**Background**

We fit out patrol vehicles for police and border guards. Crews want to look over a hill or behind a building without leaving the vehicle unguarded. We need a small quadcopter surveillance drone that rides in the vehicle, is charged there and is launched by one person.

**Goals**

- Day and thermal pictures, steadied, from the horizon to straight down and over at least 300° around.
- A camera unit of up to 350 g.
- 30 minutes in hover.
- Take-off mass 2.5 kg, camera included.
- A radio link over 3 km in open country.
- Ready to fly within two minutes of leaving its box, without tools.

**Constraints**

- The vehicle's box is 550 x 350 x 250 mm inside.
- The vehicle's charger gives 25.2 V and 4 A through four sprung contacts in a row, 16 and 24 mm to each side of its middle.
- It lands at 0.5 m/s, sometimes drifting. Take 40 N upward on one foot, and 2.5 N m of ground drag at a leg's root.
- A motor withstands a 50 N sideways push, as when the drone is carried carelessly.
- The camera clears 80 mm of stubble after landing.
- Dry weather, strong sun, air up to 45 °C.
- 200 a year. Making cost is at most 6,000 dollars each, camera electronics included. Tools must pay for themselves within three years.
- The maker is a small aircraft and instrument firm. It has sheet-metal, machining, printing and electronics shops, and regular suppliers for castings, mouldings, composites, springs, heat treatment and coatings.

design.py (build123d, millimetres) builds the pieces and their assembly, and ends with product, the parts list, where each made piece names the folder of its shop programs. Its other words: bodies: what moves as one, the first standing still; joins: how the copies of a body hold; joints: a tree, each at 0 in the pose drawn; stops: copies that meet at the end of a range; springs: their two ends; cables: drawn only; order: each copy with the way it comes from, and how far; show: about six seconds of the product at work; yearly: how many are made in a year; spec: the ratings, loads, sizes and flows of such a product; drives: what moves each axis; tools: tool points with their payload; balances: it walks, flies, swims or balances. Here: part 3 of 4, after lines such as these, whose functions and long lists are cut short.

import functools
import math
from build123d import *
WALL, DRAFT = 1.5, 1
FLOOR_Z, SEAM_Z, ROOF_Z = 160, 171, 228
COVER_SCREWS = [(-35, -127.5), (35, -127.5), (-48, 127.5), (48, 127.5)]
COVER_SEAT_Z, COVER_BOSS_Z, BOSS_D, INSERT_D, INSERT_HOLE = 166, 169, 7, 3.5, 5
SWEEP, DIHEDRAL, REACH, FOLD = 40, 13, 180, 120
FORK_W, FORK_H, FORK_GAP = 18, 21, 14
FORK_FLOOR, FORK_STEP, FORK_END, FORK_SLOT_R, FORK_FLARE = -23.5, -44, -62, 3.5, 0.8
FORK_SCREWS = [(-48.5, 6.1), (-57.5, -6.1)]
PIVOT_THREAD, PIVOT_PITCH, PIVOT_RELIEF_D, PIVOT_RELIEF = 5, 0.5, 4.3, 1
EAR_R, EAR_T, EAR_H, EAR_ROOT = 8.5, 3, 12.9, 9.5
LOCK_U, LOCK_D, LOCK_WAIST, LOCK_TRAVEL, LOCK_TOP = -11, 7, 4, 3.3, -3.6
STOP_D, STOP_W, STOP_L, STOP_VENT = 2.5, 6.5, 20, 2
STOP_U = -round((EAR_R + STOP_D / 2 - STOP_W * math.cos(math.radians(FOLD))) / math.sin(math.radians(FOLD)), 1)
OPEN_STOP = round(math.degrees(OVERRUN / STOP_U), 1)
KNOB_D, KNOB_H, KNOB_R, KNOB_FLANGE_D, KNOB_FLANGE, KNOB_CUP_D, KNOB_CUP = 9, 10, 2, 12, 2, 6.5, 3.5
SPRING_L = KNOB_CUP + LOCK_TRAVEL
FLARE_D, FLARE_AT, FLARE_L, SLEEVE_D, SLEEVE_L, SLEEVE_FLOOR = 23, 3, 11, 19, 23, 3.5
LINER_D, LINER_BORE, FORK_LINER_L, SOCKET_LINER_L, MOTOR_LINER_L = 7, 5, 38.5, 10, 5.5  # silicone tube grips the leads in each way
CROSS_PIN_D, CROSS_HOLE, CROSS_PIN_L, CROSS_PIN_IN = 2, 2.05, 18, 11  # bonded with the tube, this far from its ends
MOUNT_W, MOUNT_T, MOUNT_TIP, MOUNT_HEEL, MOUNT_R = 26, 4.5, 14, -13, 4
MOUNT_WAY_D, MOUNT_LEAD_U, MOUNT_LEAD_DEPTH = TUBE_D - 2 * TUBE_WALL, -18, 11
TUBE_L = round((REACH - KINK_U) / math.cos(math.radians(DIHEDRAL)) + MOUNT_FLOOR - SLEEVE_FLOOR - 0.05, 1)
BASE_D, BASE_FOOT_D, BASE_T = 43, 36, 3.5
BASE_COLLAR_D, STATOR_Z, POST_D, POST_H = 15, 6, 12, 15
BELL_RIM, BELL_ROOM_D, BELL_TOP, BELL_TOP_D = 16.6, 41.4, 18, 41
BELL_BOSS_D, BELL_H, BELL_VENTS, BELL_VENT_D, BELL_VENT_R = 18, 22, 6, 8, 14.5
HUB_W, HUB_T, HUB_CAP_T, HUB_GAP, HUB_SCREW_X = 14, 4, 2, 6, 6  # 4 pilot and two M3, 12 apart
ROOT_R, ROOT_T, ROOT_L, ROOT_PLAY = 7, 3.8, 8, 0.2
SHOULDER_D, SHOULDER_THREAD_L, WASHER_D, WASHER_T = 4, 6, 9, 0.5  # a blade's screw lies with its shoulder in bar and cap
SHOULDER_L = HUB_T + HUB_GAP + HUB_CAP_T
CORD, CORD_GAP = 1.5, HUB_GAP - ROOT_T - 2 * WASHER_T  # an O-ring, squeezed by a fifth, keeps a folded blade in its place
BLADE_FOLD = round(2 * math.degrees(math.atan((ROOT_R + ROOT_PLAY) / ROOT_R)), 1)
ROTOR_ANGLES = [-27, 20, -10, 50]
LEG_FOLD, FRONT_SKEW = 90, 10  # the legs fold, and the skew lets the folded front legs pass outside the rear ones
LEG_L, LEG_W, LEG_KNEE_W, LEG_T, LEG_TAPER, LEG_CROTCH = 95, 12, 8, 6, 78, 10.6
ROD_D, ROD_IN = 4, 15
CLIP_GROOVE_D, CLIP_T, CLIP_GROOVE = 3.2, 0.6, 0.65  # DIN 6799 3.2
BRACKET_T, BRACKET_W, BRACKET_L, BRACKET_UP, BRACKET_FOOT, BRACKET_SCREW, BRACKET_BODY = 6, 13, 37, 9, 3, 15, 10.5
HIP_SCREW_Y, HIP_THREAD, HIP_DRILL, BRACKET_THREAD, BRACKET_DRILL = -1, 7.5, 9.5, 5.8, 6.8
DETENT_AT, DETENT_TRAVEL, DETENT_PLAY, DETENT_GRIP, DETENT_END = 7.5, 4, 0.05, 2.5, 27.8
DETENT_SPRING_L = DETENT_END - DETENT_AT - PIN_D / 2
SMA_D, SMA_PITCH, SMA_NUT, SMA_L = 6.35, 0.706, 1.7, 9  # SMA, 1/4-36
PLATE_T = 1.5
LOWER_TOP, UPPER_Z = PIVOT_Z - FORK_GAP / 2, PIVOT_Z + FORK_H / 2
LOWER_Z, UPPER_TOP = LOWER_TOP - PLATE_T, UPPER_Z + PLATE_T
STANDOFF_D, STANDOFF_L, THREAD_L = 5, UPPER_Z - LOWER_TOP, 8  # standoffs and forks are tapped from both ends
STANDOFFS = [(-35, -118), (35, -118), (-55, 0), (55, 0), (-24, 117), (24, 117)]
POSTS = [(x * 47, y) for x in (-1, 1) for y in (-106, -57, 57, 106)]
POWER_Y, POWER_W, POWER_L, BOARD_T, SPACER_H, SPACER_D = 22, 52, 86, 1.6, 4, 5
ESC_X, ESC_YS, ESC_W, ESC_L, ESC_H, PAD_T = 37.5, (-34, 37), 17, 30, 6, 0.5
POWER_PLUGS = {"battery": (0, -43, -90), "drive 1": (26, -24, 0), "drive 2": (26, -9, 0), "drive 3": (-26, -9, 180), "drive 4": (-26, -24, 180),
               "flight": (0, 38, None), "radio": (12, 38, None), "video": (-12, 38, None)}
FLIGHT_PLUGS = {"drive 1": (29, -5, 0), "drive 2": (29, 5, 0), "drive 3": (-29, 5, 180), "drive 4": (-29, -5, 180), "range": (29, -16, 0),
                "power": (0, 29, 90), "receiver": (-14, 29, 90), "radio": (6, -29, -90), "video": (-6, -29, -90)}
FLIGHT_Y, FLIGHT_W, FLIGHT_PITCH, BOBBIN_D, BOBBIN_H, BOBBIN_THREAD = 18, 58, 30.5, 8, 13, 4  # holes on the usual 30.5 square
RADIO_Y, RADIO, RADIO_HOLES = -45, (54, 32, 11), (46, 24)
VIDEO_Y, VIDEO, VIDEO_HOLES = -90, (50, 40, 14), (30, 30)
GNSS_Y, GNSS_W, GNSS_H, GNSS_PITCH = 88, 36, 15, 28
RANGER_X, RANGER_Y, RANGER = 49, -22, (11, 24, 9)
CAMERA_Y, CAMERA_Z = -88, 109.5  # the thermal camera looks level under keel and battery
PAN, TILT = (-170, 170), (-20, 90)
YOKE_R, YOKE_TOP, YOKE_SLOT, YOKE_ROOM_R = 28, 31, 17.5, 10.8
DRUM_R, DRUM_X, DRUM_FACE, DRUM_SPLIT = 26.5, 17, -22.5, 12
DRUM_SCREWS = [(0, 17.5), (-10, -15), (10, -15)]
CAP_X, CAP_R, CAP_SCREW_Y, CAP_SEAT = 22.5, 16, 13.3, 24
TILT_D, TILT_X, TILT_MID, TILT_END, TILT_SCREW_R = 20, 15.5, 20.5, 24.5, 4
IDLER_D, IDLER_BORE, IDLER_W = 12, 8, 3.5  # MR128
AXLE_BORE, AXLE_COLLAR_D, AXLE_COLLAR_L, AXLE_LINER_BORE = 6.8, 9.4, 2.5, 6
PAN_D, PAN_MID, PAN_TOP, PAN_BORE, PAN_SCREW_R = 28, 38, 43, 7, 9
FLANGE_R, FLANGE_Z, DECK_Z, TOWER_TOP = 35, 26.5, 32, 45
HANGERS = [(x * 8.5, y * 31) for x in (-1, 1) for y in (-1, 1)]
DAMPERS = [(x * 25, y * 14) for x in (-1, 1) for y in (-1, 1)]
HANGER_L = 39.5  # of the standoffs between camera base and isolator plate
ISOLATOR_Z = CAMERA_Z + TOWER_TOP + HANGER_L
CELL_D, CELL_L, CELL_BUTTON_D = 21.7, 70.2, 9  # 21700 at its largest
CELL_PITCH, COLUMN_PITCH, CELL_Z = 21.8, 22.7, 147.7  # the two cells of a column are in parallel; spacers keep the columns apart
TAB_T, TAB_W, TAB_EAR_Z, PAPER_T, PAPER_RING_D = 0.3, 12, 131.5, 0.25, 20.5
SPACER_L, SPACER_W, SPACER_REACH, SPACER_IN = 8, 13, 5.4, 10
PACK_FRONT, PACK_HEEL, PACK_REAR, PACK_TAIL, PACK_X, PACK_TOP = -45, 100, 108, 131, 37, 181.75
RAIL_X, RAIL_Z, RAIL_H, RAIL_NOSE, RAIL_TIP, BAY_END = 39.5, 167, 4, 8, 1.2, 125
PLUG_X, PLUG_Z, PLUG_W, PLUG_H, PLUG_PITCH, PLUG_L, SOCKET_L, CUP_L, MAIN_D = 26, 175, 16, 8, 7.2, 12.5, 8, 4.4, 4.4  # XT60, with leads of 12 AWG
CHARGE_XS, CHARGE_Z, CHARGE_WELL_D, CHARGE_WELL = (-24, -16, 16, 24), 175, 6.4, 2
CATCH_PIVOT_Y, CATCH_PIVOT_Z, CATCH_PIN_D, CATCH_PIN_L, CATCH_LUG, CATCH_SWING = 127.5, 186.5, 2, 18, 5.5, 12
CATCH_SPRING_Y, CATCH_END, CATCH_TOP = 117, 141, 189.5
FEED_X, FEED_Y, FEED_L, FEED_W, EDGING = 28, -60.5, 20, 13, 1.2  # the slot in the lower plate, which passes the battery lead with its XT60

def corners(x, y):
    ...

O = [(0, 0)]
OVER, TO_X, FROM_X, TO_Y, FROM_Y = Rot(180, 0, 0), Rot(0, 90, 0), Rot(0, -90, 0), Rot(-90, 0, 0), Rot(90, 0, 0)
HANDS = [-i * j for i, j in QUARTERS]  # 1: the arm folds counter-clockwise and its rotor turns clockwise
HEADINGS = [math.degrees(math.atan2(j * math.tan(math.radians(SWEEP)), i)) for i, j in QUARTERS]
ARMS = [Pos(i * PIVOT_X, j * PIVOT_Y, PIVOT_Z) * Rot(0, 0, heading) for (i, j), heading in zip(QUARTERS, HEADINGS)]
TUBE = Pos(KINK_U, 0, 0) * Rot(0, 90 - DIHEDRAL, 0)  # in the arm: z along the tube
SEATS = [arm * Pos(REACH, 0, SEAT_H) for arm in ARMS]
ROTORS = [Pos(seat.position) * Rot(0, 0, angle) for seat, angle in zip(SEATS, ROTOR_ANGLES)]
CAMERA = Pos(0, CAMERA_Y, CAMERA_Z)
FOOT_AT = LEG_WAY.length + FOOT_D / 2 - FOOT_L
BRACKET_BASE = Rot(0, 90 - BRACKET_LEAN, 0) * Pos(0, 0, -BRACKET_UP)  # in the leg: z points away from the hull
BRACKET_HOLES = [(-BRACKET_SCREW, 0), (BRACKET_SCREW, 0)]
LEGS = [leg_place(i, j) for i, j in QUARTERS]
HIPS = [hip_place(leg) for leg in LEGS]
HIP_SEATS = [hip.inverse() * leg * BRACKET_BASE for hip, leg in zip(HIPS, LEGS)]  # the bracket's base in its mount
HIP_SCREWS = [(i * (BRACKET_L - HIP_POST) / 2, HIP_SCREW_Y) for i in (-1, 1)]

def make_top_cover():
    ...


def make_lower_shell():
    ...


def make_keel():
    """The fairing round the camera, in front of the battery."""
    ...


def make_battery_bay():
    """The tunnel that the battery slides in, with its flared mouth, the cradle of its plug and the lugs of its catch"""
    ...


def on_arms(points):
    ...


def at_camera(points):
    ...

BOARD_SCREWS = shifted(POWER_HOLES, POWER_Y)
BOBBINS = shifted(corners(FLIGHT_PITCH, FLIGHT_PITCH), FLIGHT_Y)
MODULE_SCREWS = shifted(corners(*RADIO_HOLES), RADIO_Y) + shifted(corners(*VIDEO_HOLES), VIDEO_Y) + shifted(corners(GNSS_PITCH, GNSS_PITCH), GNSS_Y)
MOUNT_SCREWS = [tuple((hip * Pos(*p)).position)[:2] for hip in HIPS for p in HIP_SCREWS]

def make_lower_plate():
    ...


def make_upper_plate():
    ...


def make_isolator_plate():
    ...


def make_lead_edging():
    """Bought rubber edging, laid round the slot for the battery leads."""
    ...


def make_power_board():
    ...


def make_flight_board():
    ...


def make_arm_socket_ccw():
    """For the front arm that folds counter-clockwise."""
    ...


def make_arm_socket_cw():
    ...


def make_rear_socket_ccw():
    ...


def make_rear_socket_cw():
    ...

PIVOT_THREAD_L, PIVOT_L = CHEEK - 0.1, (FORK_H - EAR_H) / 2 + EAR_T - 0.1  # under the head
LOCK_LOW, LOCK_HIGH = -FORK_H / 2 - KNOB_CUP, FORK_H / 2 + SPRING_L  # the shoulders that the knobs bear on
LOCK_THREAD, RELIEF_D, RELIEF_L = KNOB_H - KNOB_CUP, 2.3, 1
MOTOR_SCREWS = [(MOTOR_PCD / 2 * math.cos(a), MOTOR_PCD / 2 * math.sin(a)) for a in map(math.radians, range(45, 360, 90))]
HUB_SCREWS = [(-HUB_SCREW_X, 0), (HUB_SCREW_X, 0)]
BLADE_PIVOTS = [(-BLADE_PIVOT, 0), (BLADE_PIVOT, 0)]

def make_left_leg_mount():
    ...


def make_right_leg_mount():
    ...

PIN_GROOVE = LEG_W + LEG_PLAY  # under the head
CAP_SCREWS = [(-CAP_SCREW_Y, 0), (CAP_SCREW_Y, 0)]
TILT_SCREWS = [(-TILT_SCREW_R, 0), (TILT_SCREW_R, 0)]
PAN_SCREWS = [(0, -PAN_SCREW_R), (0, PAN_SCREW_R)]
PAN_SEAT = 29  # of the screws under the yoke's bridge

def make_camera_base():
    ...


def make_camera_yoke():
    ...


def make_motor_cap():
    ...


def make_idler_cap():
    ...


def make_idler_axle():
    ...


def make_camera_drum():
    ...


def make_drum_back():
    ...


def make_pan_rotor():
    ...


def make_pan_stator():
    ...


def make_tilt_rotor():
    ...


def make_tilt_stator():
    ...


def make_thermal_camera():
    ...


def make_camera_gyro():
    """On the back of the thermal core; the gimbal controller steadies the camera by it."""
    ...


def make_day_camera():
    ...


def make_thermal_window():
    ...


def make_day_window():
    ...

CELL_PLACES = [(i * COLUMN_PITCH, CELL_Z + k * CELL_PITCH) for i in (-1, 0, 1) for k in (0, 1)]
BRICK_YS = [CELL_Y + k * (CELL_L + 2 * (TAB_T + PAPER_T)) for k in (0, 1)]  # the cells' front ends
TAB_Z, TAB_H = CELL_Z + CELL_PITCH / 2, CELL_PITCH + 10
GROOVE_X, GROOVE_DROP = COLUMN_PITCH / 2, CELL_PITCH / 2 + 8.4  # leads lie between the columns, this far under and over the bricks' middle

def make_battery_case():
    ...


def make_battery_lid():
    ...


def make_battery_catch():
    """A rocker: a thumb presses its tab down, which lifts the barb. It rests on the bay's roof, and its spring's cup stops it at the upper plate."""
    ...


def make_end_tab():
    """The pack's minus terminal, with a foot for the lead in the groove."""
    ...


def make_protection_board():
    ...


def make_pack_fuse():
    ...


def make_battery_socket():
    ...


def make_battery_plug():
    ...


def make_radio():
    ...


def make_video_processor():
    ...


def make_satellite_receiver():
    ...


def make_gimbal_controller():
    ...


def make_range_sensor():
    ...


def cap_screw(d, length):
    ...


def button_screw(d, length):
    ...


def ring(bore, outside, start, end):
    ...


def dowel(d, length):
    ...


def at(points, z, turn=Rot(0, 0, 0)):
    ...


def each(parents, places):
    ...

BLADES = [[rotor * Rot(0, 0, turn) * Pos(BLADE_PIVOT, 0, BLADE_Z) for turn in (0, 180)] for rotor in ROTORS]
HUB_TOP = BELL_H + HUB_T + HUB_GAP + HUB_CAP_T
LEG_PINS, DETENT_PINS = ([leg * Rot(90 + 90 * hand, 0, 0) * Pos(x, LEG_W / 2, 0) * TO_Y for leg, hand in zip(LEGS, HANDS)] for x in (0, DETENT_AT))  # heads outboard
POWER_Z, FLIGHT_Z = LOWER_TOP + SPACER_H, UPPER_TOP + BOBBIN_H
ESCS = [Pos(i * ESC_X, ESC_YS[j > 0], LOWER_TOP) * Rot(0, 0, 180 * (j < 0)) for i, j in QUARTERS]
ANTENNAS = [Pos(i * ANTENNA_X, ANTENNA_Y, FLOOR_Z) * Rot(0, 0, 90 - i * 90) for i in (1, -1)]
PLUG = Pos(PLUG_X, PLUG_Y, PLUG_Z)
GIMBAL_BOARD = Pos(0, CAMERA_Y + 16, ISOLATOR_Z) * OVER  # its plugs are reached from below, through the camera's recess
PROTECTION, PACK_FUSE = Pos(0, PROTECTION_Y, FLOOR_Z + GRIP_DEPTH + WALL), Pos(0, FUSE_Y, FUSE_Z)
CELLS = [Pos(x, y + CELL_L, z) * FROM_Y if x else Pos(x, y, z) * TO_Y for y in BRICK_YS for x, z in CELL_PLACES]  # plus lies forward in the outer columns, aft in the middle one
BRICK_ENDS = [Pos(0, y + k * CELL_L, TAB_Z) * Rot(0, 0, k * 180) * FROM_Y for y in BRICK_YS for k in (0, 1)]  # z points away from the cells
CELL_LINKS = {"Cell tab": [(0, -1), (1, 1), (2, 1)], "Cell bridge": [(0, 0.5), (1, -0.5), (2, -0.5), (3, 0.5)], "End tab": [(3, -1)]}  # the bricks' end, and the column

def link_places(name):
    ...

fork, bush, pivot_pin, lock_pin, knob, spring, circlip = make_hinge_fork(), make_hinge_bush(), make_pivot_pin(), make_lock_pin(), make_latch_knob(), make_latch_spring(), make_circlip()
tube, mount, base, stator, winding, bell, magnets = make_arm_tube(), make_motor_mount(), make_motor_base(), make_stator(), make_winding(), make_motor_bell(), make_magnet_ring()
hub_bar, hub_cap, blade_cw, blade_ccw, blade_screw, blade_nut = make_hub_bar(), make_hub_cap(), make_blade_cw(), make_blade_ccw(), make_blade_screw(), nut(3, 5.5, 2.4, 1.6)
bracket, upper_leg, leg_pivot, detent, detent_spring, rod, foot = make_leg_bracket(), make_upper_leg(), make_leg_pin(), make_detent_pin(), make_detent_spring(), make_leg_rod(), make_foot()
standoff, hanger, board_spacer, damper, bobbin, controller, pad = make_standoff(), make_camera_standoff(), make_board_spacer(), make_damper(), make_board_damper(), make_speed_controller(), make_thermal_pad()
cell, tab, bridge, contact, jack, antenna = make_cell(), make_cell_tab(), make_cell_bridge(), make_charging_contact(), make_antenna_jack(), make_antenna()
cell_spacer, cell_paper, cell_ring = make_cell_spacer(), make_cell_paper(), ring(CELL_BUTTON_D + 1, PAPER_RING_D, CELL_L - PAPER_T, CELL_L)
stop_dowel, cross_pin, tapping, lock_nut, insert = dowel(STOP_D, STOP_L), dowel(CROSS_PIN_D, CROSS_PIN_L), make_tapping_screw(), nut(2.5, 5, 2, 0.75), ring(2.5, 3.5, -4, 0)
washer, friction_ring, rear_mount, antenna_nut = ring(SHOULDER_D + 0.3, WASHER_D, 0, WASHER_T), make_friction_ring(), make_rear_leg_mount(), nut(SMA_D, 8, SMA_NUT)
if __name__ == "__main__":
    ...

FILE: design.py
    fork_liner, socket_liner, motor_liner = (ring(LINER_BORE, LINER_D, 0, length) for length in (FORK_LINER_L, SOCKET_LINER_L, MOTOR_LINER_L))
    assembly = Compound(children=[
        Pos(0, 0, 0) * make_lower_shell(),  # Lower shell-1
        Pos(0, 0, 0) * make_top_cover(),  # Top cover-1
        Pos(0, 0, 0) * make_keel(),  # Keel-1
        Pos(0, 0, 0) * make_battery_bay(),  # Battery bay-1
        *[p * insert for p in at(POSTS, LOWER_Z) + at(COVER_SCREWS, COVER_BOSS_Z, OVER)],  # Insert
        *[p * cap_screw(2.5, 8) for p in at(COVER_SCREWS, COVER_SEAT_Z, OVER)],  # Cover screw
        Pos(0, 0, LOWER_Z) * make_lower_plate(),  # Lower plate-1
        Pos(0, 0, UPPER_Z) * make_upper_plate(),  # Upper plate-1
        *[p * button_screw(2.5, 6) for p in at(POSTS, LOWER_TOP)],  # Post screw
        *[p * standoff for p in at(STANDOFFS, LOWER_TOP)],  # Standoff
        *[p * hanger for p in at(at_camera(HANGERS), ISOLATOR_Z - HANGER_L)],  # Camera standoff
        *[p * button_screw(2.5, 6) for p in at(STANDOFFS, LOWER_Z, OVER) + at(STANDOFFS, UPPER_TOP) + at(at_camera(HANGERS), ISOLATOR_Z + PLATE_T)],  # Standoff screw
        *[p * fork for p in ARMS],  # Hinge fork
        *[p * button_screw(3, 8) for p in at(on_arms(FORK_SCREWS), LOWER_Z, OVER) + at(on_arms(FORK_SCREWS), UPPER_TOP)],  # Fork screw
        *[arm * Pos(STOP_U, hand * STOP_W, -FORK_H / 2) * stop_dowel for arm, hand in zip(ARMS, HANDS)],  # Stop dowel
        *[p * pivot_pin for p in each(ARMS, [Pos(0, 0, FORK_H / 2), OVER * Pos(0, 0, FORK_H / 2)])],  # Pivot pin
        *[p * lock_pin for p in each(ARMS, [Pos(LOCK_U, 0, 0)])],  # Lock pin
        *[p * knob for p in each(ARMS, [Pos(LOCK_U, 0, -FORK_H / 2) * OVER, Pos(LOCK_U, 0, FORK_H / 2 + LOCK_TRAVEL)])],  # Latch knob
        *[p * spring for p in each(ARMS, [Pos(LOCK_U, 0, FORK_H / 2)]) + [Pos(0, CATCH_SPRING_Y, UPPER_Z - SPRING_L)]],  # Latch spring
        ARMS[0] * make_arm_socket_ccw(),  # Arm socket ccw-1
        ARMS[1] * make_rear_socket_cw(),  # Rear socket cw-1
        ARMS[2] * make_rear_socket_ccw(),  # Rear socket ccw-1
        ARMS[3] * make_arm_socket_cw(),  # Arm socket cw-1
        *[p * bush for p in each(ARMS, [Pos(0, 0, EAR_H / 2), OVER * Pos(0, 0, EAR_H / 2)])],  # Hinge bush
        *[p * fork_liner for p in each(ARMS, [Pos(FORK_END - 1, 0, 0) * TO_X])],  # Fork grommet
        *[p * socket_liner for p in each(ARMS, [Pos(EAR_ROOT, 0, 0) * TO_X])],  # Socket grommet
        *[p * motor_liner for p in each(SEATS, [Pos(MOUNT_LEAD_U, 0, -MOTOR_LINER_L)])],  # Motor grommet
        *[p * tube for p in each(ARMS, [TUBE * Pos(0, 0, SLEEVE_FLOOR)])],  # Arm tube
        *[p * cross_pin for p in each(ARMS, [TUBE * Pos(-CROSS_PIN_L / 2, 0, SLEEVE_FLOOR + z) * TO_X for z in (CROSS_PIN_IN, TUBE_L - CROSS_PIN_IN)])],  # Cross pin
        *[p * mount for p in SEATS],  # Motor mount
        *[p * cap_screw(3, 8) for p in each(SEATS, at(MOTOR_SCREWS, -MOUNT_T, OVER))],  # Motor screw
        *[p * base for p in SEATS],  # Motor base
        *[p * stator for p in each(SEATS, at(O, STATOR_Z))],  # Stator
        *[p * winding for p in each(SEATS, at(O, STATOR_Z))],  # Winding
        *[p * bell for p in ROTORS],  # Motor bell
        *[p * magnets for p in ROTORS],  # Magnet ring
        *[p * hub_bar for p in each(ROTORS[0::2], at(O, BELL_H))],  # Red hub bar
        *[p * hub_bar for p in each(ROTORS[1::2], at(O, BELL_H))],  # Black hub bar
        *[p * hub_cap for p in each(ROTORS[0::2], at(O, HUB_TOP - HUB_CAP_T))],  # Red hub cap
        *[p * hub_cap for p in each(ROTORS[1::2], at(O, HUB_TOP - HUB_CAP_T))],  # Black hub cap
        *[p * button_screw(3, 16) for p in each(ROTORS, at(HUB_SCREWS, HUB_TOP))],  # Hub screw
        *[p * blade_screw for p in each(ROTORS, at(BLADE_PIVOTS[::-1], BELL_H, OVER))],  # Blade screw
        *[p * blade_nut for p in each(ROTORS, at(BLADE_PIVOTS[::-1], HUB_TOP))],  # Blade nut
        *[p * washer for p in each(sum(BLADES, []), at(O, -ROOT_T / 2 - WASHER_T) + at(O, ROOT_T / 2))],  # Blade washer
        *[p * friction_ring for p in each(sum(BLADES, []), at(O, ROOT_T / 2 + WASHER_T + CORD_GAP / 2))],  # Friction ring
        *[p * blade_cw for p in BLADES[0] + BLADES[2]],  # Blade cw
        *[p * blade_ccw for p in BLADES[1] + BLADES[3]],  # Blade ccw
        HIPS[0] * make_left_leg_mount(),  # Left leg mount-1
        *[p * rear_mount for p in HIPS[1:3]],  # Rear leg mount
        HIPS[3] * make_right_leg_mount(),  # Right leg mount-1
        *[p * button_screw(3, 8) for p in at(MOUNT_SCREWS, LOWER_TOP)],  # Mount screw
        *[p * bracket for p in LEGS],  # Leg bracket
        *[p * cap_screw(2.5, 8) for p in each(LEGS, [BRACKET_BASE * q for q in at(BRACKET_HOLES, BRACKET_FOOT)])],  # Bracket screw
        *[p * upper_leg for p in LEGS],  # Upper leg
        *[p * leg_pivot for p in LEG_PINS],  # Leg pin
        *[p * detent for p in DETENT_PINS],  # Detent pin
        *[p * circlip for p in each(LEG_PINS, at(O, -PIN_GROOVE - CLIP_GROOVE, Rot(0, 0, 180)))],  # Leg clip
        *[p * circlip for p in each(DETENT_PINS, at(O, -PIN_GROOVE - CLIP_GROOVE, Rot(0, 0, 180)))],  # Detent clip
        *[p * detent_spring for p in each(LEGS, [Pos(DETENT_END - DETENT_SPRING_L, 0, 0) * TO_X])],  # Detent spring
        *[p * rod for p in each(LEGS, [Pos(LEG_L - ROD_IN, 0, 0) * TO_X])],  # Leg rod
        *[p * foot for p in each(LEGS, [Pos(FOOT_AT, 0, 0) * TO_X])],  # Foot
        *[p * jack for p in each(ANTENNAS, at(O, WALL))],  # Antenna jack
        *[p * antenna_nut for p in each(ANTENNAS, at(O, -SMA_NUT))],  # Antenna nut
        *[p * antenna for p in each(ANTENNAS, at(O, -SMA_NUT))],  # Antenna
        Pos(RANGER_X, RANGER_Y, FLOOR_Z + WALL) * make_range_sensor(),  # Range sensor-1
        Pos(FEED_X, FEED_Y, LOWER_Z) * make_lead_edging(),  # Lead edging-1
        *[p * pad for p in ESCS],  # Thermal pad
        *[p * controller for p in each(ESCS, at(O, PAD_T))],  # Speed controller
        *[p * board_spacer for p in at(BOARD_SCREWS, LOWER_TOP)],  # Board spacer
        Pos(0, POWER_Y, POWER_Z) * make_power_board(),  # Power board-1
        *[p * button_screw(2.5, 12) for p in at(BOARD_SCREWS, LOWER_Z, OVER)],  # Board screw
        *[p * lock_nut for p in at(BOARD_SCREWS, POWER_Z + BOARD_T)],  # Board nut
        *[p * bobbin for p in at(BOBBINS, UPPER_TOP)],  # Board damper
        Pos(0, FLIGHT_Y, FLIGHT_Z) * make_flight_board(),  # Flight board-1
        *[p * button_screw(3, 5) for p in at(BOBBINS, UPPER_Z, OVER) + at(BOBBINS, FLIGHT_Z + BOARD_T)],  # Damper screw
        Pos(0, RADIO_Y, UPPER_TOP) * make_radio(),  # Radio-1
        Pos(0, VIDEO_Y, UPPER_TOP) * make_video_processor(),  # Video processor-1
        Pos(0, GNSS_Y, UPPER_TOP) * make_satellite_receiver(),  # Satellite receiver-1

        *[p * button_screw(2.5, 6) for p in at(MODULE_SCREWS, UPPER_Z, OVER)],  # Module screw
        *[p * damper for p in at(at_camera(DAMPERS), LOWER_TOP)],  # Camera damper
        Pos(0, CAMERA_Y, ISOLATOR_Z) * make_isolator_plate(),  # Isolator plate-1
        GIMBAL_BOARD * make_gimbal_controller(),  # Gimbal controller-1
        CAMERA * make_camera_base(),  # Camera base-1
        *[p * cap_screw(2.5, 25) for p in each([CAMERA], at(HANGERS, FLANGE_Z, OVER))],  # Camera screw
        CAMERA * make_pan_stator(),  # Pan stator-1
        CAMERA * make_pan_rotor(),  # Pan rotor-1
        CAMERA * make_camera_yoke(),  # Camera yoke-1
        CAMERA * make_motor_cap(),  # Motor cap-1
        CAMERA * make_idler_cap(),  # Idler cap-1
        CAMERA * Pos(-DRUM_X, 0, 0) * TO_X * make_idler_axle(),  # Idler axle-1
        CAMERA * Pos(-DRUM_X, 0, 0) * TO_X * ring(AXLE_LINER_BORE, LINER_D, -AXLE_COLLAR_L, IDLER_W + 0.5),  # Axle grommet-1
        CAMERA * make_tilt_stator(),  # Tilt stator-1
        CAMERA * make_tilt_rotor(),  # Tilt rotor-1
        *[p * cap_screw(2, 5) for p in each([CAMERA], at(PAN_SCREWS, TOWER_TOP) + at(PAN_SCREWS, PAN_SEAT, OVER) + [Pos(TILT_X - 2, y, z) * FROM_X for y, z in TILT_SCREWS])],  # Gimbal screw
        *[CAMERA * Pos(TILT_END + 1.2, y, z) * TO_X * cap_screw(2, 4) for y, z in TILT_SCREWS],  # Tilt screw
        *[CAMERA * Pos(i * CAP_SEAT, y, z) * Rot(0, i * 90, 0) * tapping for i in (1, -1) for y, z in CAP_SCREWS],  # Cap screw
        CAMERA * Pos(-DRUM_X, 0, 0) * TO_X * ring(10.2, IDLER_D, 0, IDLER_W),  # Idler bearing outer-1
        CAMERA * Pos(-DRUM_X, 0, 0) * TO_X * ring(IDLER_BORE, 9.8, 0, IDLER_W),  # Idler bearing inner-1
        CAMERA * make_camera_drum(),  # Camera drum-1
        CAMERA * make_drum_back(),  # Drum back-1
        *[CAMERA * Pos(x, DRUM_SPLIT + WALL, z) * TO_Y * tapping for x, z in DRUM_SCREWS],  # Drum screw
        CAMERA * make_thermal_camera(),  # Thermal camera-1
        CAMERA * make_day_camera(),  # Day camera-1
        CAMERA * make_camera_gyro(),  # Camera gyro-1
        CAMERA * make_thermal_window(),  # Thermal window-1
        CAMERA * make_day_window(),  # Day window-1
        Pos(0, 0, 0) * make_battery_case(),  # Battery case-1
        Pos(0, 0, 0) * make_battery_lid(),  # Battery lid-1
        *[p * cell for p in CELLS],  # Cell
        *[p * cell_ring for p in CELLS],  # Cell ring
        *[Pos(i * GROOVE_X, y + along, TAB_Z) * FROM_Y * cell_spacer for y in BRICK_YS for along in (SPACER_IN, CELL_L - SPACER_IN) for i in (-1, 1)],  # Cell spacer
        *[p * tab for p in link_places("Cell tab")],  # Cell tab
        *[p * bridge for p in link_places("Cell bridge")],  # Cell bridge
        link_places("End tab")[0] * make_end_tab(),  # End tab-1
        *[p * cell_paper for p in each(BRICK_ENDS, at(O, TAB_T))],  # Cell paper
        PROTECTION * make_protection_board(),  # Protection board-1
        PACK_FUSE * make_pack_fuse(),  # Pack fuse-1
        *[Pos(x, PACK_TAIL - CHARGE_WELL, CHARGE_Z) * TO_Y * contact for x in CHARGE_XS],  # Charging contact
        PLUG * make_battery_socket(),  # Battery socket-1
        PLUG * make_battery_plug(),  # Battery plug-1
        Pos(0, 0, 0) * make_battery_catch(),  # Battery catch-1
        Pos(-CATCH_PIN_L / 2, CATCH_PIVOT_Y, CATCH_PIVOT_Z) * TO_X * dowel(CATCH_PIN_D, CATCH_PIN_L),  # Catch pin-1
    ])


# ---------------------------------------------------------------- product

def made(folder, material, finish, **more):
    return {"folder": folder, "material": material, "finish": finish, **more}


def bought(name, finish=None, grams=None, **more):
    return {"bought": name, **({"finish": finish} if finish else {}), **({"grams": grams} if grams else {}), **more}


def tapped(d, places, start, end, plane=Plane.XY, male=False, pitch=None):
    return [{"male": male, "d": d, "pitch": pitch or {2: 0.4, 2.5: 0.45, 3: 0.5}[d], "from": list(plane.from_local_coords((x, y, start))), "to": list(plane.from_local_coords((x, y, end)))} for x, y in places]


def copies(name, first, count=1):
    return [f"{name}-{k}" for k in range(first, first + count)]


def of(name, k, count=1):
    """The copies on arm or leg k."""
    return copies(name, k * count + 1, count)


def one(name, k):
    return f"{name}-{k + 1}"


def paired(names, k, count=1):
    """The copies on arm k of a piece that comes in two hands or colours."""
    return of(names[k % 2], k // 2, count)


def point(place, x=0, y=0, z=0):
    return list((place * Pos(x, y, z)).position)


def toward(place, x=0, y=0, z=0):
    return list(Vector(point(place, x, y, z)) - place.position)


def put(names, way=None, travel=20, **more):
    return {"put": [names] if isinstance(names, str) else names, **({"from": way, "travel": travel} if way else {}), **more}


def group(name, *steps):
    return {"group": name, "steps": list(steps)}


TAN, GLOSS, BLACK, RED, CARBON, DARK = "#b39c63 paint", "#17181a paint", "#17181a anodised aluminium", "#d0262c anodised aluminium", "#1c1d1f plastic", "#161617 plastic"
BARS, CAPS, BLADE_NAMES = ("Red hub bar", "Black hub bar"), ("Red hub cap", "Black hub cap"), ("Blade cw", "Blade ccw")
SOCKETS, LEG_MOUNTS = ["Arm socket ccw", "Rear socket cw", "Rear socket ccw", "Arm socket cw"], ["Left leg mount-1", "Rear leg mount-1", "Rear leg mount-2", "Right leg mount-1"]
NAMES = ["front left", "rear left", "rear right", "front right"]
UP, DOWN, LEFT, RIGHT, AFT, FORE = [0, 0, 1], [0, 0, -1], [1, 0, 0], [-1, 0, 0], [0, 1, 0], [0, -1, 0]
MOTOR_UNIT = "balanced brushless outrunner motor 4008, 380 rpm/V, 22 V 16 A (20 A for 30 s)"
PAN_UNIT, TILT_UNIT = "hollow-shaft gimbal motor 28 x 12 with encoder, 12 V 4 W", "gimbal motor 20 x 9 with encoder, 12 V 3 W"

# Screws, pivot pins and knobs that go into metal are set with removable, plastic-safe threadlocker, which isn't listed as a join
pieces = {
    "Lower shell": made("lower_shell", "PA12", TAN),
    "Top cover": made("top_cover", "ASA", "#b39c63 plastic"),
    "Keel": made("keel", "PA12", TAN),
    "Battery bay": made("battery_bay", "PA12", DARK),
    "Lower plate": made("lower_plate", "aluminium 7075-T6", BLACK),
    "Upper plate": made("upper_plate", "aluminium 7075-T6", BLACK),
    "Isolator plate": made("isolator_plate", "phenolic laminate", CARBON),
    "Standoff": made("standoff", "aluminium 6061-T6", "aluminium", threads=tapped(2.5, O, 0, THREAD_L) + tapped(2.5, O, STANDOFF_L, STANDOFF_L - THREAD_L)),
    "Camera standoff": made("camera_standoff", "aluminium 6061-T6", "aluminium", threads=tapped(2.5, O, 0, THREAD_L) + tapped(2.5, O, HANGER_L, HANGER_L - THREAD_L)),
    "Hinge fork": made("hinge_fork", "aluminium 7075-T6", BLACK, threads=tapped(3, FORK_SCREWS, -FORK_GAP / 2, THREAD_L - FORK_GAP / 2) + tapped(3, FORK_SCREWS, FORK_H / 2, FORK_H / 2 - THREAD_L)
                       + [thread for i in (1, -1) for thread in tapped(PIVOT_THREAD, O, i * FORK_H / 2, i * FORK_GAP / 2, pitch=PIVOT_PITCH)]),
    "Pivot pin": made("pivot_pin", "stainless steel 420", "stainless steel", threads=tapped(PIVOT_THREAD, O, -PIVOT_RELIEF, -PIVOT_THREAD_L, male=True, pitch=PIVOT_PITCH)),
    "Lock pin": made("lock_pin", "phosphor bronze", "bronze", threads=tapped(3, O, LOCK_LOW - RELIEF_L, LOCK_LOW - LOCK_THREAD, male=True) + tapped(3, O, LOCK_HIGH + RELIEF_L, LOCK_HIGH + LOCK_THREAD, male=True)),
    "Latch knob": made("latch_knob", "aluminium 6061-T6", RED, threads=tapped(3, O, KNOB_CUP, KNOB_H)),
    "Latch spring": made("latch_spring", "stainless steel 304", "stainless steel"),
    **{name: made(name.lower().replace(" ", "_"), "aluminium 7075-T6", BLACK) for name in SOCKETS},
    "Hinge bush": made("hinge_bush", "phosphor bronze", "bronze"),
    "Motor mount": made("motor_mount", "aluminium 6061-T6", BLACK),
    "Red hub bar": made("hub_bar", "aluminium 6061-T6", RED),
    "Black hub bar": made("hub_bar", "aluminium 6061-T6", BLACK),
    "Red hub cap": made("hub_cap", "aluminium 6061-T6", RED),
    "Black hub cap": made("hub_cap", "aluminium 6061-T6", BLACK),
    "Blade cw": made("blade_cw", "PA6-GF30", "#1f2024 plastic"),
    "Blade ccw": made("blade_ccw", "PA6-GF30", "#1f2024 plastic"),
    **{name: made(name.lower().replace(" ", "_"), "aluminium 7075-T6", BLACK, threads=tapped(3, HIP_SCREWS, 0, -HIP_THREAD) + tapped(2.5, BRACKET_HOLES, 0, -BRACKET_THREAD, Plane(seat)))
       for name, seat in (("Left leg mount", HIP_SEATS[0]), ("Rear leg mount", HIP_SEATS[1]), ("Right leg mount", HIP_SEATS[3]))},
    "Leg bracket": made("leg_bracket", "aluminium 7075-T6", BLACK),
    "Upper leg": made("upper_leg", "aluminium 7075-T6", "#33322e anodised aluminium"),
    "Leg pin": made("leg_pin", "stainless steel 420", "stainless steel"),
    "Detent pin": made("detent_pin", "stainless steel 420", "stainless steel"),
    "Detent spring": made("detent_spring", "stainless steel 304", "stainless steel"),
    "Board spacer": made("board_spacer", "aluminium 6061-T6", "aluminium"),
    "Power board": made("power_board", "FR4", "#1d6b3a plastic"),
    "Flight board": made("flight_board", "FR4", "#1d6b3a plastic"),
    "Camera base": made("camera_base", "PA12", DARK),
    "Camera yoke": made("camera_yoke", "PA12", GLOSS),
    "Motor cap": made("motor_cap", "PA12", GLOSS),
    "Idler cap": made("idler_cap", "PA12", GLOSS),
    "Idler axle": made("idler_axle", "aluminium 6061-T6", "aluminium"),
    "Camera drum": made("camera_drum", "PA12", GLOSS),
    "Drum back": made("drum_back", "PA12", GLOSS),
    "Battery case": made("battery_case", "PA12", "#97814f paint"),
    "Battery lid": made("battery_lid", "PA12", "#97814f paint"),
    "Battery catch": made("battery_catch", "PA12", DARK),
    "Cell spacer": made("cell_spacer", "PA12", DARK),
    "Arm tube": bought("roll-wrapped carbon tube 16 x 14, cut to length and cross-drilled", CARBON, 9.8, material="carbon fibre"),
    "Leg rod": bought("pultruded carbon rod 4 mm, cut to length", CARBON, 2.2, material="carbon fibre"),
    "Foot": bought("rubber end cap for 4 mm rod, 19 long", "black rubber", 0.6, material="rubber"),
    "Motor base": bought(MOTOR_UNIT, BLACK, 13, material="aluminium", threads=tapped(3, MOTOR_SCREWS, 0, BASE_T)),
    "Stator": bought(MOTOR_UNIT, "#5f7a3a paint", 34, material="electrical steel"),
    "Winding": bought(MOTOR_UNIT, "copper", 16, material="copper"),
    "Motor bell": bought(MOTOR_UNIT, BLACK, 11, material="aluminium", threads=tapped(3, HUB_SCREWS, BELL_H, BELL_RIM)),
    "Magnet ring": bought(MOTOR_UNIT, "#1b1c1e paint", 18, material="steel"),
    **{f"Idler bearing {side}": bought("ball bearing MR128, 8 x 12 x 3.5", "stainless steel", 0.5, material="steel") for side in ("outer", "inner")},
    **{name: bought("DIN6799 3.2", "blackened steel") for name in ("Leg clip", "Detent clip")},
    "Stop dowel": bought("ISO2338 2.5x20"),
    "Cross pin": bought("ISO2338 2x18", "blackened steel"),
    "Catch pin": bought("ISO2338 2x18"),
    "Insert": bought("INSERT M2.5x4"),
    "Cover screw": bought("ISO4762 M2.5x8", "blackened steel"),
    "Bracket screw": bought("ISO4762 M2.5x8", "blackened steel"),
    "Mount screw": bought("ISO7380 M3x8"),
    "Camera screw": bought("ISO4762 M2.5x25", "stainless steel"),
    "Gimbal screw": bought("ISO4762 M2x5"),
    "Tilt screw": bought("ISO4762 M2x4", "blackened steel"),
    "Cap screw": bought("TAPPING 2.2x6.5", "blackened steel"),
    "Drum screw": bought("TAPPING 2.2x6.5", "blackened steel"),
    "Post screw": bought("ISO7380 M2.5x6"),
    "Standoff screw": bought("ISO7380 M2.5x6"),
    "Module screw": bought("ISO7380 M2.5x6"),
    "Board screw": bought("ISO7380 M2.5x12"),
    "Board nut": bought("ISO10511 M2.5"),
    "Damper screw": bought("ISO7380 M3x5"),
    "Fork screw": bought("ISO7380 M3x8"),
    "Motor screw": bought("ISO4762 M3x8", "stainless steel"),
    "Hub screw": bought("ISO7380 M3x16"),
    "Blade nut": bought("ISO10511 M3", "blackened steel"),
    "Blade washer": bought("nylon shim washer 4.3 x 9 x 0.5", "white plastic", material="PA6"),
    "Friction ring": bought("ORING 4x1.5", material="rubber EPDM"),
    "Blade screw": bought("shoulder screw 4 x 12, M3", "stainless steel", material="stainless steel", threads=tapped(3, O, -SHOULDER_L, -SHOULDER_L - SHOULDER_THREAD_L, male=True)),
    **{f"{name} grommet": bought("silicone tube 5 x 7, cut to length", "black rubber", material="silicone") for name in ("Fork", "Socket", "Motor")},
    "Axle grommet": bought("silicone tube 6 x 7, cut to length", "black rubber", material="silicone"),
    "Lead edging": bought("rubber grommet edging for 1.5 sheet, cut to length", "black rubber", material="rubber"),
    "Antenna": bought("S-band whip antenna with knuckle, SMA", "#2a2b2b plastic", 7, threads=tapped(SMA_D, O, 0, -7, pitch=SMA_PITCH)),
    "Antenna jack": bought("SMA bulkhead jack", "gold", 3, material="brass", threads=tapped(SMA_D, O, 0, -SMA_L, male=True, pitch=SMA_PITCH)),
    "Antenna nut": bought("panel nut 1/4-36, 8 across flats", "gold", 0.4, material="brass", threads=tapped(SMA_D, O, 0, SMA_NUT, pitch=SMA_PITCH)),
    "Range sensor": bought("laser range sensor, 5 V 0.4 W", DARK, 5),
    "Thermal pad": bought("adhesive thermal pad 17 x 30 x 0.5", "#8fa5b8 plastic", 0.7),
    "Speed controller": bought("brushless speed controller with governor and current limit, 6S 30 A, with 2 mm bullet sockets", "#20242a plastic", 9),
    "Board damper": bought("silicone gel isolator 8 x 13, 0.25 N/mm, M3 female", "black rubber", 1.2, material="silicone", threads=tapped(3, O, 0, BOBBIN_THREAD) + tapped(3, O, BOBBIN_H, BOBBIN_H - BOBBIN_THREAD)),
    "Radio": bought("S-band data link module, 12 V 6 W", "aluminium", 42, material="aluminium", threads=tapped(2.5, corners(*RADIO_HOLES), 0, 5)),
    "Video processor": bought("video processor module with heat sink, 12 V 5 W", BLACK, 45, material="aluminium", threads=tapped(2.5, corners(*VIDEO_HOLES), 0, 5)),
    "Satellite receiver": bought("GNSS receiver with compass and patch antenna, 5 V 0.4 W", "#cfc9bb plastic", 24, threads=tapped(2.5, corners(GNSS_PITCH, GNSS_PITCH), 0, 5)),
    "Camera damper": bought("hollow silicone gimbal damper 11 x 9, 30 Shore A, 1.7 N/mm", "#3a4a66 rubber", 0.5, material="silicone"),
    "Gimbal controller": bought("two-axis gimbal controller module, 12 V 1 W", "#1d6b3a plastic", 3),
    "Pan stator": bought(PAN_UNIT, GLOSS, 13, threads=tapped(2, PAN_SCREWS, PAN_TOP, PAN_TOP - 3.8)),
    "Pan rotor": bought(PAN_UNIT, GLOSS, 14, threads=tapped(2, PAN_SCREWS, YOKE_TOP, YOKE_TOP + 4)),
    "Tilt stator": bought(TILT_UNIT, GLOSS, 6, threads=tapped(2, TILT_SCREWS, TILT_END, TILT_END - 3.8, Plane.YZ)),
    "Tilt rotor": bought(TILT_UNIT, GLOSS, 6, threads=tapped(2, TILT_SCREWS, TILT_X, TILT_X + 4, Plane.YZ)),
    "Thermal camera": bought("thermal camera core 21 x 21 with lens, 640 x 512, 1 W", DARK, 22),
    "Day camera": bought("day camera module 8 x 8, 0.5 W", DARK, 2),
    "Camera gyro": bought("gyro and accelerometer module 10 x 10, 3.3 V 0.01 W", "#1d6b3a plastic", 0.3),
    "Thermal window": bought("germanium window 19 x 1", "#4a3036 paint", 1.5, material="glass"),
    "Day window": bought("tinted glass window 20 x 8 x 1", "#22262e paint", 0.4, material="glass"),
    "Cell": bought("lithium-ion cell 21700, 3.6 V 4.0 Ah 35 A", "#3d8a5a plastic", 68, material="steel"),
    "Cell tab": bought("nickel-plated copper cell tab 12 x 43 x 0.3", "nickel", 1.4, material="copper"),
    "End tab": bought("nickel-plated copper cell tab 12 x 37 x 0.3, with a solder lug", "nickel", 1.3, material="copper"),
    "Cell bridge": bought("nickel-plated copper cell tab 35 x 32 x 0.3", "nickel", 2.9, material="copper"),
    "Cell ring": bought("self-adhesive fish paper ring for 21700", "#4f7a68 plastic", 0.07, material="card"),
    "Cell paper": bought("self-adhesive fish paper 0.25, cut to 3 x 2 cells", "#4f7a68 plastic", 0.7, material="card"),
    "Protection board": bought("6S charge protection and balancing module with thermistor, blocking diode and 5 A fuse", "#1d6b3a plastic", 5),
    "Pack fuse": bought("high-current fuse 12.5 x 10 x 6.7, 80 A 75 V", DARK, 2),
    "Charging contact": bought("gold-plated contact target 6 mm", "gold", 0.5, material="brass"),
    "Battery socket": bought("XT60 socket, 60 A", "#e0b020 plastic", 4),
    "Battery plug": bought("XT60 right-angle plug with flange, 60 A", "#e0b020 plastic", 4),
}

bodies = {
    "frame": ["Lower shell-1"],
    "yoke": ["Camera yoke-1", "Pan rotor-1", "Motor cap-1", "Idler cap-1", "Idler axle-1", "Axle grommet-1", "Tilt stator-1", "Idler bearing inner-1", *copies("Gimbal screw", 3, 2), *copies("Tilt screw", 1, 2), *copies("Cap screw", 1, 4)],
    "camera": ["Camera drum-1", "Drum back-1", "Tilt rotor-1", "Idler bearing outer-1", "Thermal camera-1", "Day camera-1", "Camera gyro-1", "Thermal window-1", "Day window-1", *copies("Gimbal screw", 5, 2), *copies("Drum screw", 1, 3)],
    "battery": ["Battery case-1", "Battery lid-1", "Protection board-1", "Pack fuse-1", "Battery socket-1", "End tab-1", *copies("Cell", 1, 12), *copies("Cell ring", 1, 12), *copies("Cell spacer", 1, 8),
                *copies("Cell tab", 1, 3), *copies("Cell bridge", 1, 4), *copies("Cell paper", 1, 4), *copies("Charging contact", 1, 4)],
    "catch": ["Battery catch-1"],
}
joints = [
    {"name": "pan", "type": "hinge", "on": "frame", "moves": "yoke", "at": point(CAMERA, z=PAN_MID), "axis": UP, "range": PAN},
    {"name": "tilt", "type": "hinge", "on": "yoke", "moves": "camera", "at": point(CAMERA), "axis": LEFT, "range": TILT},
    {"name": "catch", "type": "hinge", "on": "frame", "moves": "catch", "at": [0, CATCH_PIVOT_Y, CATCH_PIVOT_Z], "axis": RIGHT, "range": [0, CATCH_SWING]},
    {"name": "battery", "type": "slide", "on": "frame", "moves": "battery", "at": [0, 0, RAIL_Z], "axis": AFT, "range": [0, 190], "comes_out": True, "after": {"catch": CATCH_SWING}},
]
drives = [{"joint": "pan", "by": ["Pan stator-1", "Pan rotor-1"], "rated": 0.04, "peak": 0.08, "speed": 200}, {"joint": "tilt", "by": ["Tilt stator-1", "Tilt rotor-1"], "rated": 0.008, "peak": 0.016, "speed": 200}]  # the nearly balanced drum asks 0.002
springs = [{"copy": "Latch spring-5", "from": ["catch", [0, CATCH_SPRING_Y, UPPER_Z - SPRING_L]], "to": ["frame", [0, CATCH_SPRING_Y, UPPER_Z]]}]
stops = []


def cells_at(brick, column):
    """The cells that a link or spacer at this column touches."""
    return [name for name, (x, _) in zip(of("Cell", brick, 6), CELL_PLACES) if abs(x / COLUMN_PITCH - column) < 1]


LINKS = [(one(name, k), end, column) for name, places in CELL_LINKS.items() for k, (end, column) in enumerate(places)]
joins = [
    *[[insert, "Top cover-1" if k >= 8 else "Lower shell-1", "press"] for k, insert in enumerate(copies("Insert", 1, 12))],  # knurled, and melted in
    ["Lead edging-1", "Lower plate-1", "snap"],
    *[[name, plate, "snap"] for name in copies("Camera damper", 1, 4) for plate in ("Lower plate-1", "Isolator plate-1")],
    *[[name, "Lower shell-1", "glue"] for name in ("Range sensor-1", "Keel-1", "Battery bay-1")],
    ["Battery plug-1", "Battery bay-1", "snap"], ["Catch pin-1", "Battery bay-1", "glue"],
    ["Gimbal controller-1", "Isolator plate-1", "glue"], ["Camera gyro-1", "Thermal camera-1", "glue"],
    *[[name, "Camera drum-1", "glue"] for name in ("Thermal camera-1", "Day camera-1", "Thermal window-1", "Day window-1")],
    ["Idler bearing outer-1", "Camera drum-1", "glue"], ["Idler bearing inner-1", "Idler axle-1", "glue"], ["Idler axle-1", "Idler cap-1", "glue"], ["Axle grommet-1", "Idler axle-1", "press"],
    *[[name, "Battery lid-1", "glue"] for name in copies("Cell", 1, 12)[1::2]],
    *[[link, cell, "weld"] for link, end, column in LINKS for cell in cells_at(end // 2, column)],  # spot welds, made while both ends of a brick lie open
    ["Cell tab-2", "Cell tab-3", "weld"],  # the two ears under the cells
    *[[one("Cell paper", end), link, "glue"] for link, end, _ in LINKS],
    *[[one("Cell ring", k), one("Cell", k), "glue"] for k in range(12)],
    *[[one("Cell spacer", k), cell, "glue"] for k in range(8) for cell in cells_at(k // 4, k % 2 - 0.5)],
    *[[name, "Battery case-1", "glue"] for name in ("Battery lid-1", "Protection board-1", "Pack fuse-1", "Battery socket-1", *copies("Charging contact", 1, 4), *copies("Cell", 1, 12)[::2])],
]


def stowed(k):
    """Rotor k across its arm, with both blades laid along the arm toward the hull."""
    turn = (HEADINGS[k] + 90 - ROTOR_ANGLES[k] + 90) % 180 - 90
    side = round(math.sin(math.radians(ROTOR_ANGLES[k] + turn - HEADINGS[k])))
    return {f"{NAMES[k]} rotor": round(turn, 1), f"{NAMES[k]} blade 1": 90 * side, f"{NAMES[k]} blade 2": -90 * side}


arm_steps, leg_steps, fitting_steps, propeller_steps = [], [], [], []
for k, (name, arm, seat, leg, hand) in enumerate(zip(NAMES, ARMS, SEATS, LEGS, HANDS)):
    socket, bar, cap, blades = one(SOCKETS[k], 0), *paired(BARS, k), *paired(CAPS, k), paired(BLADE_NAMES, k, 2)
    bushes, pivots, pins, knobs, rings = (of(piece, k, 2) for piece in ("Hinge bush", "Pivot pin", "Cross pin", "Latch knob", "Friction ring"))
    washers = of("Blade washer", k, 4)
    own = lambda *names: [one(piece, k) for piece in names]
    bodies[f"{name} arm"] = [socket, *bushes, *pins, *of("Motor screw", k, 4), *own("Arm tube", "Motor mount", "Motor base", "Stator", "Winding", "Socket grommet", "Motor grommet")]
    bodies[f"{name} latch"] = [*own("Lock pin"), *knobs]
    bodies[f"{name} rotor"] = [bar, cap, *washers, *rings, *of("Hub screw", k, 2), *of("Blade screw", k, 2), *of("Blade nut", k, 2), *own("Motor bell", "Magnet ring")]
    bodies[f"{name} leg"] = own("Upper leg", "Leg pin", "Leg clip", "Leg rod", "Foot", "Detent spring")
    bodies[f"{name} detent"] = own("Detent pin", "Detent clip")
    joints += [
        {"name": f"{name} latch", "type": "slide", "on": "frame", "moves": f"{name} latch", "at": point(arm, LOCK_U), "axis": DOWN, "range": [0, LOCK_TRAVEL]},
        {"name": f"{name} fold", "type": "hinge", "on": "frame", "moves": f"{name} arm", "at": point(arm), "axis": [0, 0, hand], "range": [OPEN_STOP, FOLD],
         "after": {f"{name} latch": LOCK_TRAVEL, **stowed(k), **stowed(k ^ 1)}, "holds_by": [one("Lock pin", k), socket]},
        {"name": f"{name} rotor", "type": "hinge", "on": f"{name} arm", "moves": f"{name} rotor", "at": point(seat, z=STATOR_Z), "axis": UP},
        {"name": f"{name} leg", "type": "hinge", "on": "frame", "moves": f"{name} leg", "at": point(leg), "axis": toward(leg, y=-1), "range": [0, LEG_FOLD], "lifted": True,
         "after": {f"{name} detent": DETENT_TRAVEL}, "holds_by": own("Detent pin", "Leg bracket")},
        {"name": f"{name} detent", "type": "slide", "on": f"{name} leg", "moves": f"{name} detent", "at": point(leg, DETENT_AT), "axis": toward(leg, 1), "range": [0, DETENT_TRAVEL]},
    ]
    for j, (blade, place) in enumerate(zip(blades, BLADES[k]), 1):
        bodies[f"{name} blade {j}"] = [blade]
        joints.append({"name": f"{name} blade {j}", "type": "hinge", "on": f"{name} rotor", "moves": f"{name} blade {j}", "at": point(place), "axis": UP, "range": [-BLADE_FOLD, BLADE_FOLD],
                       "holds_by": [washers[2 * j - 1], blade]})
    drives.append({"joint": f"{name} rotor", "by": own("Stator", "Magnet ring"), "rated": 0.38, "peak": 0.48, "speed": 5100 * 6})  # 0.025 N m/A at 16 and 20 A, less the idle current
    stops += [{"joint": f"{name} fold", "at": end, "between": [socket, one("Stop dowel", k)]} for end in (OPEN_STOP, FOLD)]
    stops += [{"joint": f"{name} leg", "at": end, "between": own("Upper leg", "Leg bracket")} for end in (0, LEG_FOLD)]
    springs += [{"copy": one("Latch spring", k), "from": ["frame", point(arm, LOCK_U, 0, FORK_H / 2)], "to": [f"{name} latch", point(arm, LOCK_U, 0, LOCK_HIGH)]},
                {"copy": one("Detent spring", k), "from": [f"{name} detent", point(leg, DETENT_END - DETENT_SPRING_L)], "to": [f"{name} leg", point(leg, DETENT_END)]}]
    joins += [[*own("Fork grommet", "Hinge fork"), "press"], [*own("Socket grommet"), socket, "press"], [*own("Motor grommet", "Motor mount"), "press"]]
    joins += [[piece, socket, "glue"] for piece in (*bushes, pins[0], one("Arm tube", k))] + [[pins[1], one("Motor mount", k), "glue"], [one("Thermal pad", k), "Lower plate-1", "glue"]]
    joins += [[*own(a, b), "glue"] for a, b in (("Stop dowel", "Hinge fork"), ("Arm tube", "Motor mount"), ("Leg rod", "Upper leg"), ("Foot", "Leg rod"), ("Speed controller", "Thermal pad"))]
    along, outward, below, outboard = toward(arm * TUBE, z=1), toward(arm, 1), toward(leg * BRACKET_BASE, z=1), toward(leg, y=-hand)
    arm_steps += [
        group(f"{name} fork", put(own("Hinge fork")), put(own("Stop dowel"), DOWN, 25), put(own("Fork grommet"), toward(arm, -1), 45)),
        group(f"{name} arm", put(socket), put(bushes[0], UP), put(bushes[1], DOWN), put(own("Arm tube"), along, 30), put(own("Motor mount"), along, 30), put(pins, toward(arm * TUBE, 1), 25),
              put(own("Socket grommet"), toward(arm, -1), 40), put(own("Motor grommet"), UP), put(own("Motor base", "Stator", "Winding", "Motor bell", "Magnet ring"), UP), put(of("Motor screw", k, 4), DOWN)),
        group(f"{name} propeller", put(bar), put(of("Blade screw", k, 2), DOWN), put(washers[0::2], UP), put(blades, UP), put(washers[1::2], UP), put(rings, UP), put(cap, UP), put(of("Blade nut", k, 2), UP)),
        group(f"{name} strut", put(own("Upper leg")), put(own("Leg rod"), toward(leg, 1)), put(own("Foot"), toward(leg, 1)), put(own("Detent spring"), toward(leg, -1), 35),
              put(own("Detent pin"), outboard), put(own("Detent clip"), toward(leg, 1), 10)),
        group(f"{name} leg", put(LEG_MOUNTS[k]), put(own("Leg bracket"), below), put(of("Bracket screw", k, 2), below), put(f"@{name} strut", toward(leg, 1)),
              put(own("Leg pin"), outboard), put(own("Leg clip"), toward(leg, 1), 10)),
    ]
    leg_steps += [put(f"@{name} leg", DOWN, 45), put(of("Mount screw", k, 2), UP)]
    fitting_steps += [put(f"@{name} arm", outward, 35), put(pivots[0], UP), put(pivots[1], DOWN), put(own("Lock pin"), DOWN, 40), put(knobs[0], DOWN), put(own("Latch spring"), UP), put(knobs[1], UP)]
    propeller_steps += [put(f"@{name} propeller", UP), put(of("Hub screw", k, 2), UP)]


def brick_steps(brick):
    """Six cells in their spacers, then at each end the rings, the links and the paper."""
    cells, spacers, rings = of("Cell", brick, 6), of("Cell spacer", brick, 4), of("Cell ring", brick, 6)
    steps = [put(cells[2]), put(spacers[:2], FORE), put(spacers[2:], AFT), *[put(cell, AFT, 75) for cell in cells if cell != cells[2]]]
    for end, way, plus in ((2 * brick, FORE, rings[:2] + rings[4:]), (2 * brick + 1, AFT, rings[2:4])):
        steps += [put(plus, way), put([link for link, place, _ in LINKS if place == end], way), put(one("Cell paper", end), way)]
    return steps


order = [
    *arm_steps,
    group("isolator", put("Isolator plate-1"), put(copies("Camera standoff", 1, 4), DOWN), put(copies("Standoff screw", 13, 4), UP), put("Gimbal controller-1", DOWN)),
    group("chassis", put("Lower plate-1"), put("Lead edging-1", UP), *[put(f"@{name} fork", UP) for name in NAMES], put(copies("Fork screw", 1, 8), DOWN), put(copies("Standoff", 1, 6), UP),
          put(copies("Standoff screw", 1, 6), DOWN), put(copies("Thermal pad", 1, 4), UP), put(copies("Speed controller", 1, 4), UP), put(copies("Board screw", 1, 4), DOWN),
          put(copies("Board spacer", 1, 4), UP), put("Power board-1", UP), put(copies("Board nut", 1, 4), UP), put(copies("Camera damper", 1, 4), UP), put("@isolator", UP, 55)),
    group("upper deck", put("Upper plate-1"), put(["Radio-1", "Video processor-1", "Satellite receiver-1"], UP), put(copies("Module screw", 1, 12), DOWN),
          put(copies("Board damper", 1, 4), UP), put(copies("Damper screw", 1, 4), DOWN), put("Flight board-1", UP), put(copies("Damper screw", 5, 4), UP)),
    group("drum", put("Camera drum-1"), put(["Thermal window-1", "Day window-1"], FORE)),
    group("idler", put("Idler cap-1"), put("Idler axle-1", LEFT), put("Axle grommet-1", LEFT)),
    group("tilt drive", put("Motor cap-1"), put(["Tilt stator-1", "Tilt rotor-1"], RIGHT), put(copies("Tilt screw", 1, 2), LEFT)),
    group("gimbal", put("Camera base-1"), put(["Pan stator-1", "Pan rotor-1"], DOWN, 25), put(copies("Gimbal screw", 1, 2), UP), put("Camera yoke-1", DOWN), put(copies("Gimbal screw", 3, 2), DOWN, 60),
          put("@drum", DOWN, 60), put("@tilt drive", LEFT), put(copies("Cap screw", 1, 2), LEFT), put(copies("Gimbal screw", 5, 2), path=[[-10, 0, 0], [0, 40, 0]]), put(["Idler bearing outer-1", "Idler bearing inner-1"], RIGHT),
          put("@idler", RIGHT), put(copies("Cap screw", 3, 2), RIGHT), put("Day camera-1", path=[[0, 8.5, 0], [0, 0, 15], [0, 45, 0]]), put("Thermal camera-1", AFT, 55),
          put("Camera gyro-1", AFT, 30), put("Drum back-1", [0, 0.8, -0.6], 30), put(copies("Drum screw", 1, 3), AFT)),
    group("front brick", *brick_steps(0)), group("rear brick", *brick_steps(1)), group("cells", put("@front brick"), put("@rear brick", AFT)),
    group("pack", put("Battery case-1"), put("Battery socket-1", FORE), put(copies("Charging contact", 1, 4), AFT), put(["Protection board-1", "Pack fuse-1"], UP, 30), put("@cells", UP, 60), put("Battery lid-1", UP)),
    group("cover", put("Top cover-1"), put(copies("Insert", 9, 4), DOWN)),
    put("Lower shell-1"), put(copies("Insert", 1, 8), UP), put("Keel-1", DOWN), put("Battery bay-1", UP, 30),
    put(copies("Antenna jack", 1, 2), UP, 30), put(copies("Antenna nut", 1, 2), DOWN), put(["Range sensor-1", "Battery plug-1"], UP, 30),
    put("@chassis", UP, 40), put(copies("Post screw", 1, 8), UP), put("Battery catch-1", UP, 30), put("Catch pin-1", LEFT), put("Latch spring-5", UP),
    put("@gimbal", DOWN, 70), put(copies("Camera screw", 1, 4), DOWN, 30), *leg_steps, *fitting_steps,  # motors and camera are plugged in while the frame lies open
    put("@upper deck", UP), put(copies("Fork screw", 9, 8) + copies("Standoff screw", 7, 6), UP),
    put("@cover", UP, 70), put(copies("Cover screw", 1, 4), DOWN), put(copies("Antenna", 1, 2), DOWN), *propeller_steps,
    put("@pack", AFT, 200),  # its nose swings the catch up
]


def cable(d, finish, *runs):
    """runs: (body, place, points); a point is (x, y, z), or that and its direction. Other directions follow the neighbours."""
    spots = [(body, Vector(point(place, *p[:3])), Vector(toward(place, *p[3:])) if p[3:] else None) for body, place, points in runs for p in points]
    through = []
    for k, (body, spot, way) in enumerate(spots):
        before, after = spots[max(k - 1, 0)][1], spots[min(k + 1, len(spots) - 1)][1]
        way = way or sum((step.normalized() for step in (spot - before, after - spot) if step.length), Vector())
        through.append([body, list(spot), list(way.normalized())])
    return {"d": d, "finish": finish, "through": through}


def fixed(d, finish, *points):
    return cable(d, finish, ("frame", Pos(0, 0, 0), points))


def twin(*points):
    """A red and a black core, side by side."""
    cores = [fixed(1.2, colour, *points) for colour in (PLUS, MINUS)]
    for side, core in zip((-0.65, 0.65), cores):
        for stop in core["through"]:
            across = Vector(stop[2]).cross(Vector(UP))
            stop[1] = list(Vector(stop[1]) + (across.normalized() if across.length > 0.1 else Vector(RIGHT)) * side * (1 if across.X <= 0 else -1))
    return cores


def mouth(plugs, name, y, z, across=0, out=1):
    """Where a lead leaves (out 1) or enters (out -1) a plug of the board whose middle is at y and whose top is at z."""
    a, b, angle = plugs[name]
    if angle is None:
        return a + across, y + b, z + 2, 0, 0, out
    c, s = math.cos(math.radians(angle)), math.sin(math.radians(angle))
    return a - across * s - c, y + b + across * c - s, z + 2, out * c, out * s, 0


power = lambda name, across=0, out=1: mouth(POWER_PLUGS, name, POWER_Y, POWER_Z + BOARD_T, across, out)
flight = lambda name, out=1: mouth(FLIGHT_PLUGS, name, FLIGHT_Y, FLIGHT_Z + BOARD_T, 0, out)
PLUS, MINUS, SIGNAL, COAX = "red rubber", "black rubber", "#d8d8d0 plastic", "#b08050 plastic"
ESC_TOP = LOWER_TOP + PAD_T + 3
BUNDLE_R, LOOP_W, PIN_PASS, MAIN_R, CHARGE_D = 1.2, -5.3, 2.2, 3 * MAIN_D, 1.8

# Rails and what they feed:
#   21.6 V, 13 A in hover and 57 A at most: cells, 80 A fuse, XT60, 12 AWG pair, power board; four XT30 pairs to the 30 A speed controllers; three 18 AWG leads from each to its motor.
#     Each speed controller is set to 5100 rpm, 20 A in the motor and 14 A from the supply. Nothing but the fuse can open this path; the flight board lands on a low pack, or when a rotor shakes the frame.
#     The pack's current runs out and back side by side, and its leads lie along the keel: 8 microtesla at the compass in hover.
#   25.2 V, 4 A charge: contacts, blocking diode and 5 A fuse on the protection board, cells. The contacts are dead off the charger.
#   5 V, 2 A: power board to flight board; from there the satellite receiver and the range sensor.
#   12 V, 2.5 A: power board to radio and video processor; from the latter the gimbal controller, which drives the pan and tilt motors, reads their encoders and the camera's gyro, and feeds the cameras.
#   Signals: flight board to each speed controller, the radio and the video processor; coaxial leads from the radio to both antennas.
#   Video: cameras through both gimbal axes to the gimbal controller, on to the video processor, and from there to the radio.
#   The stop command comes by radio, and the flight board cuts all four drives; pulling the battery isolates the aircraft.
cables = []
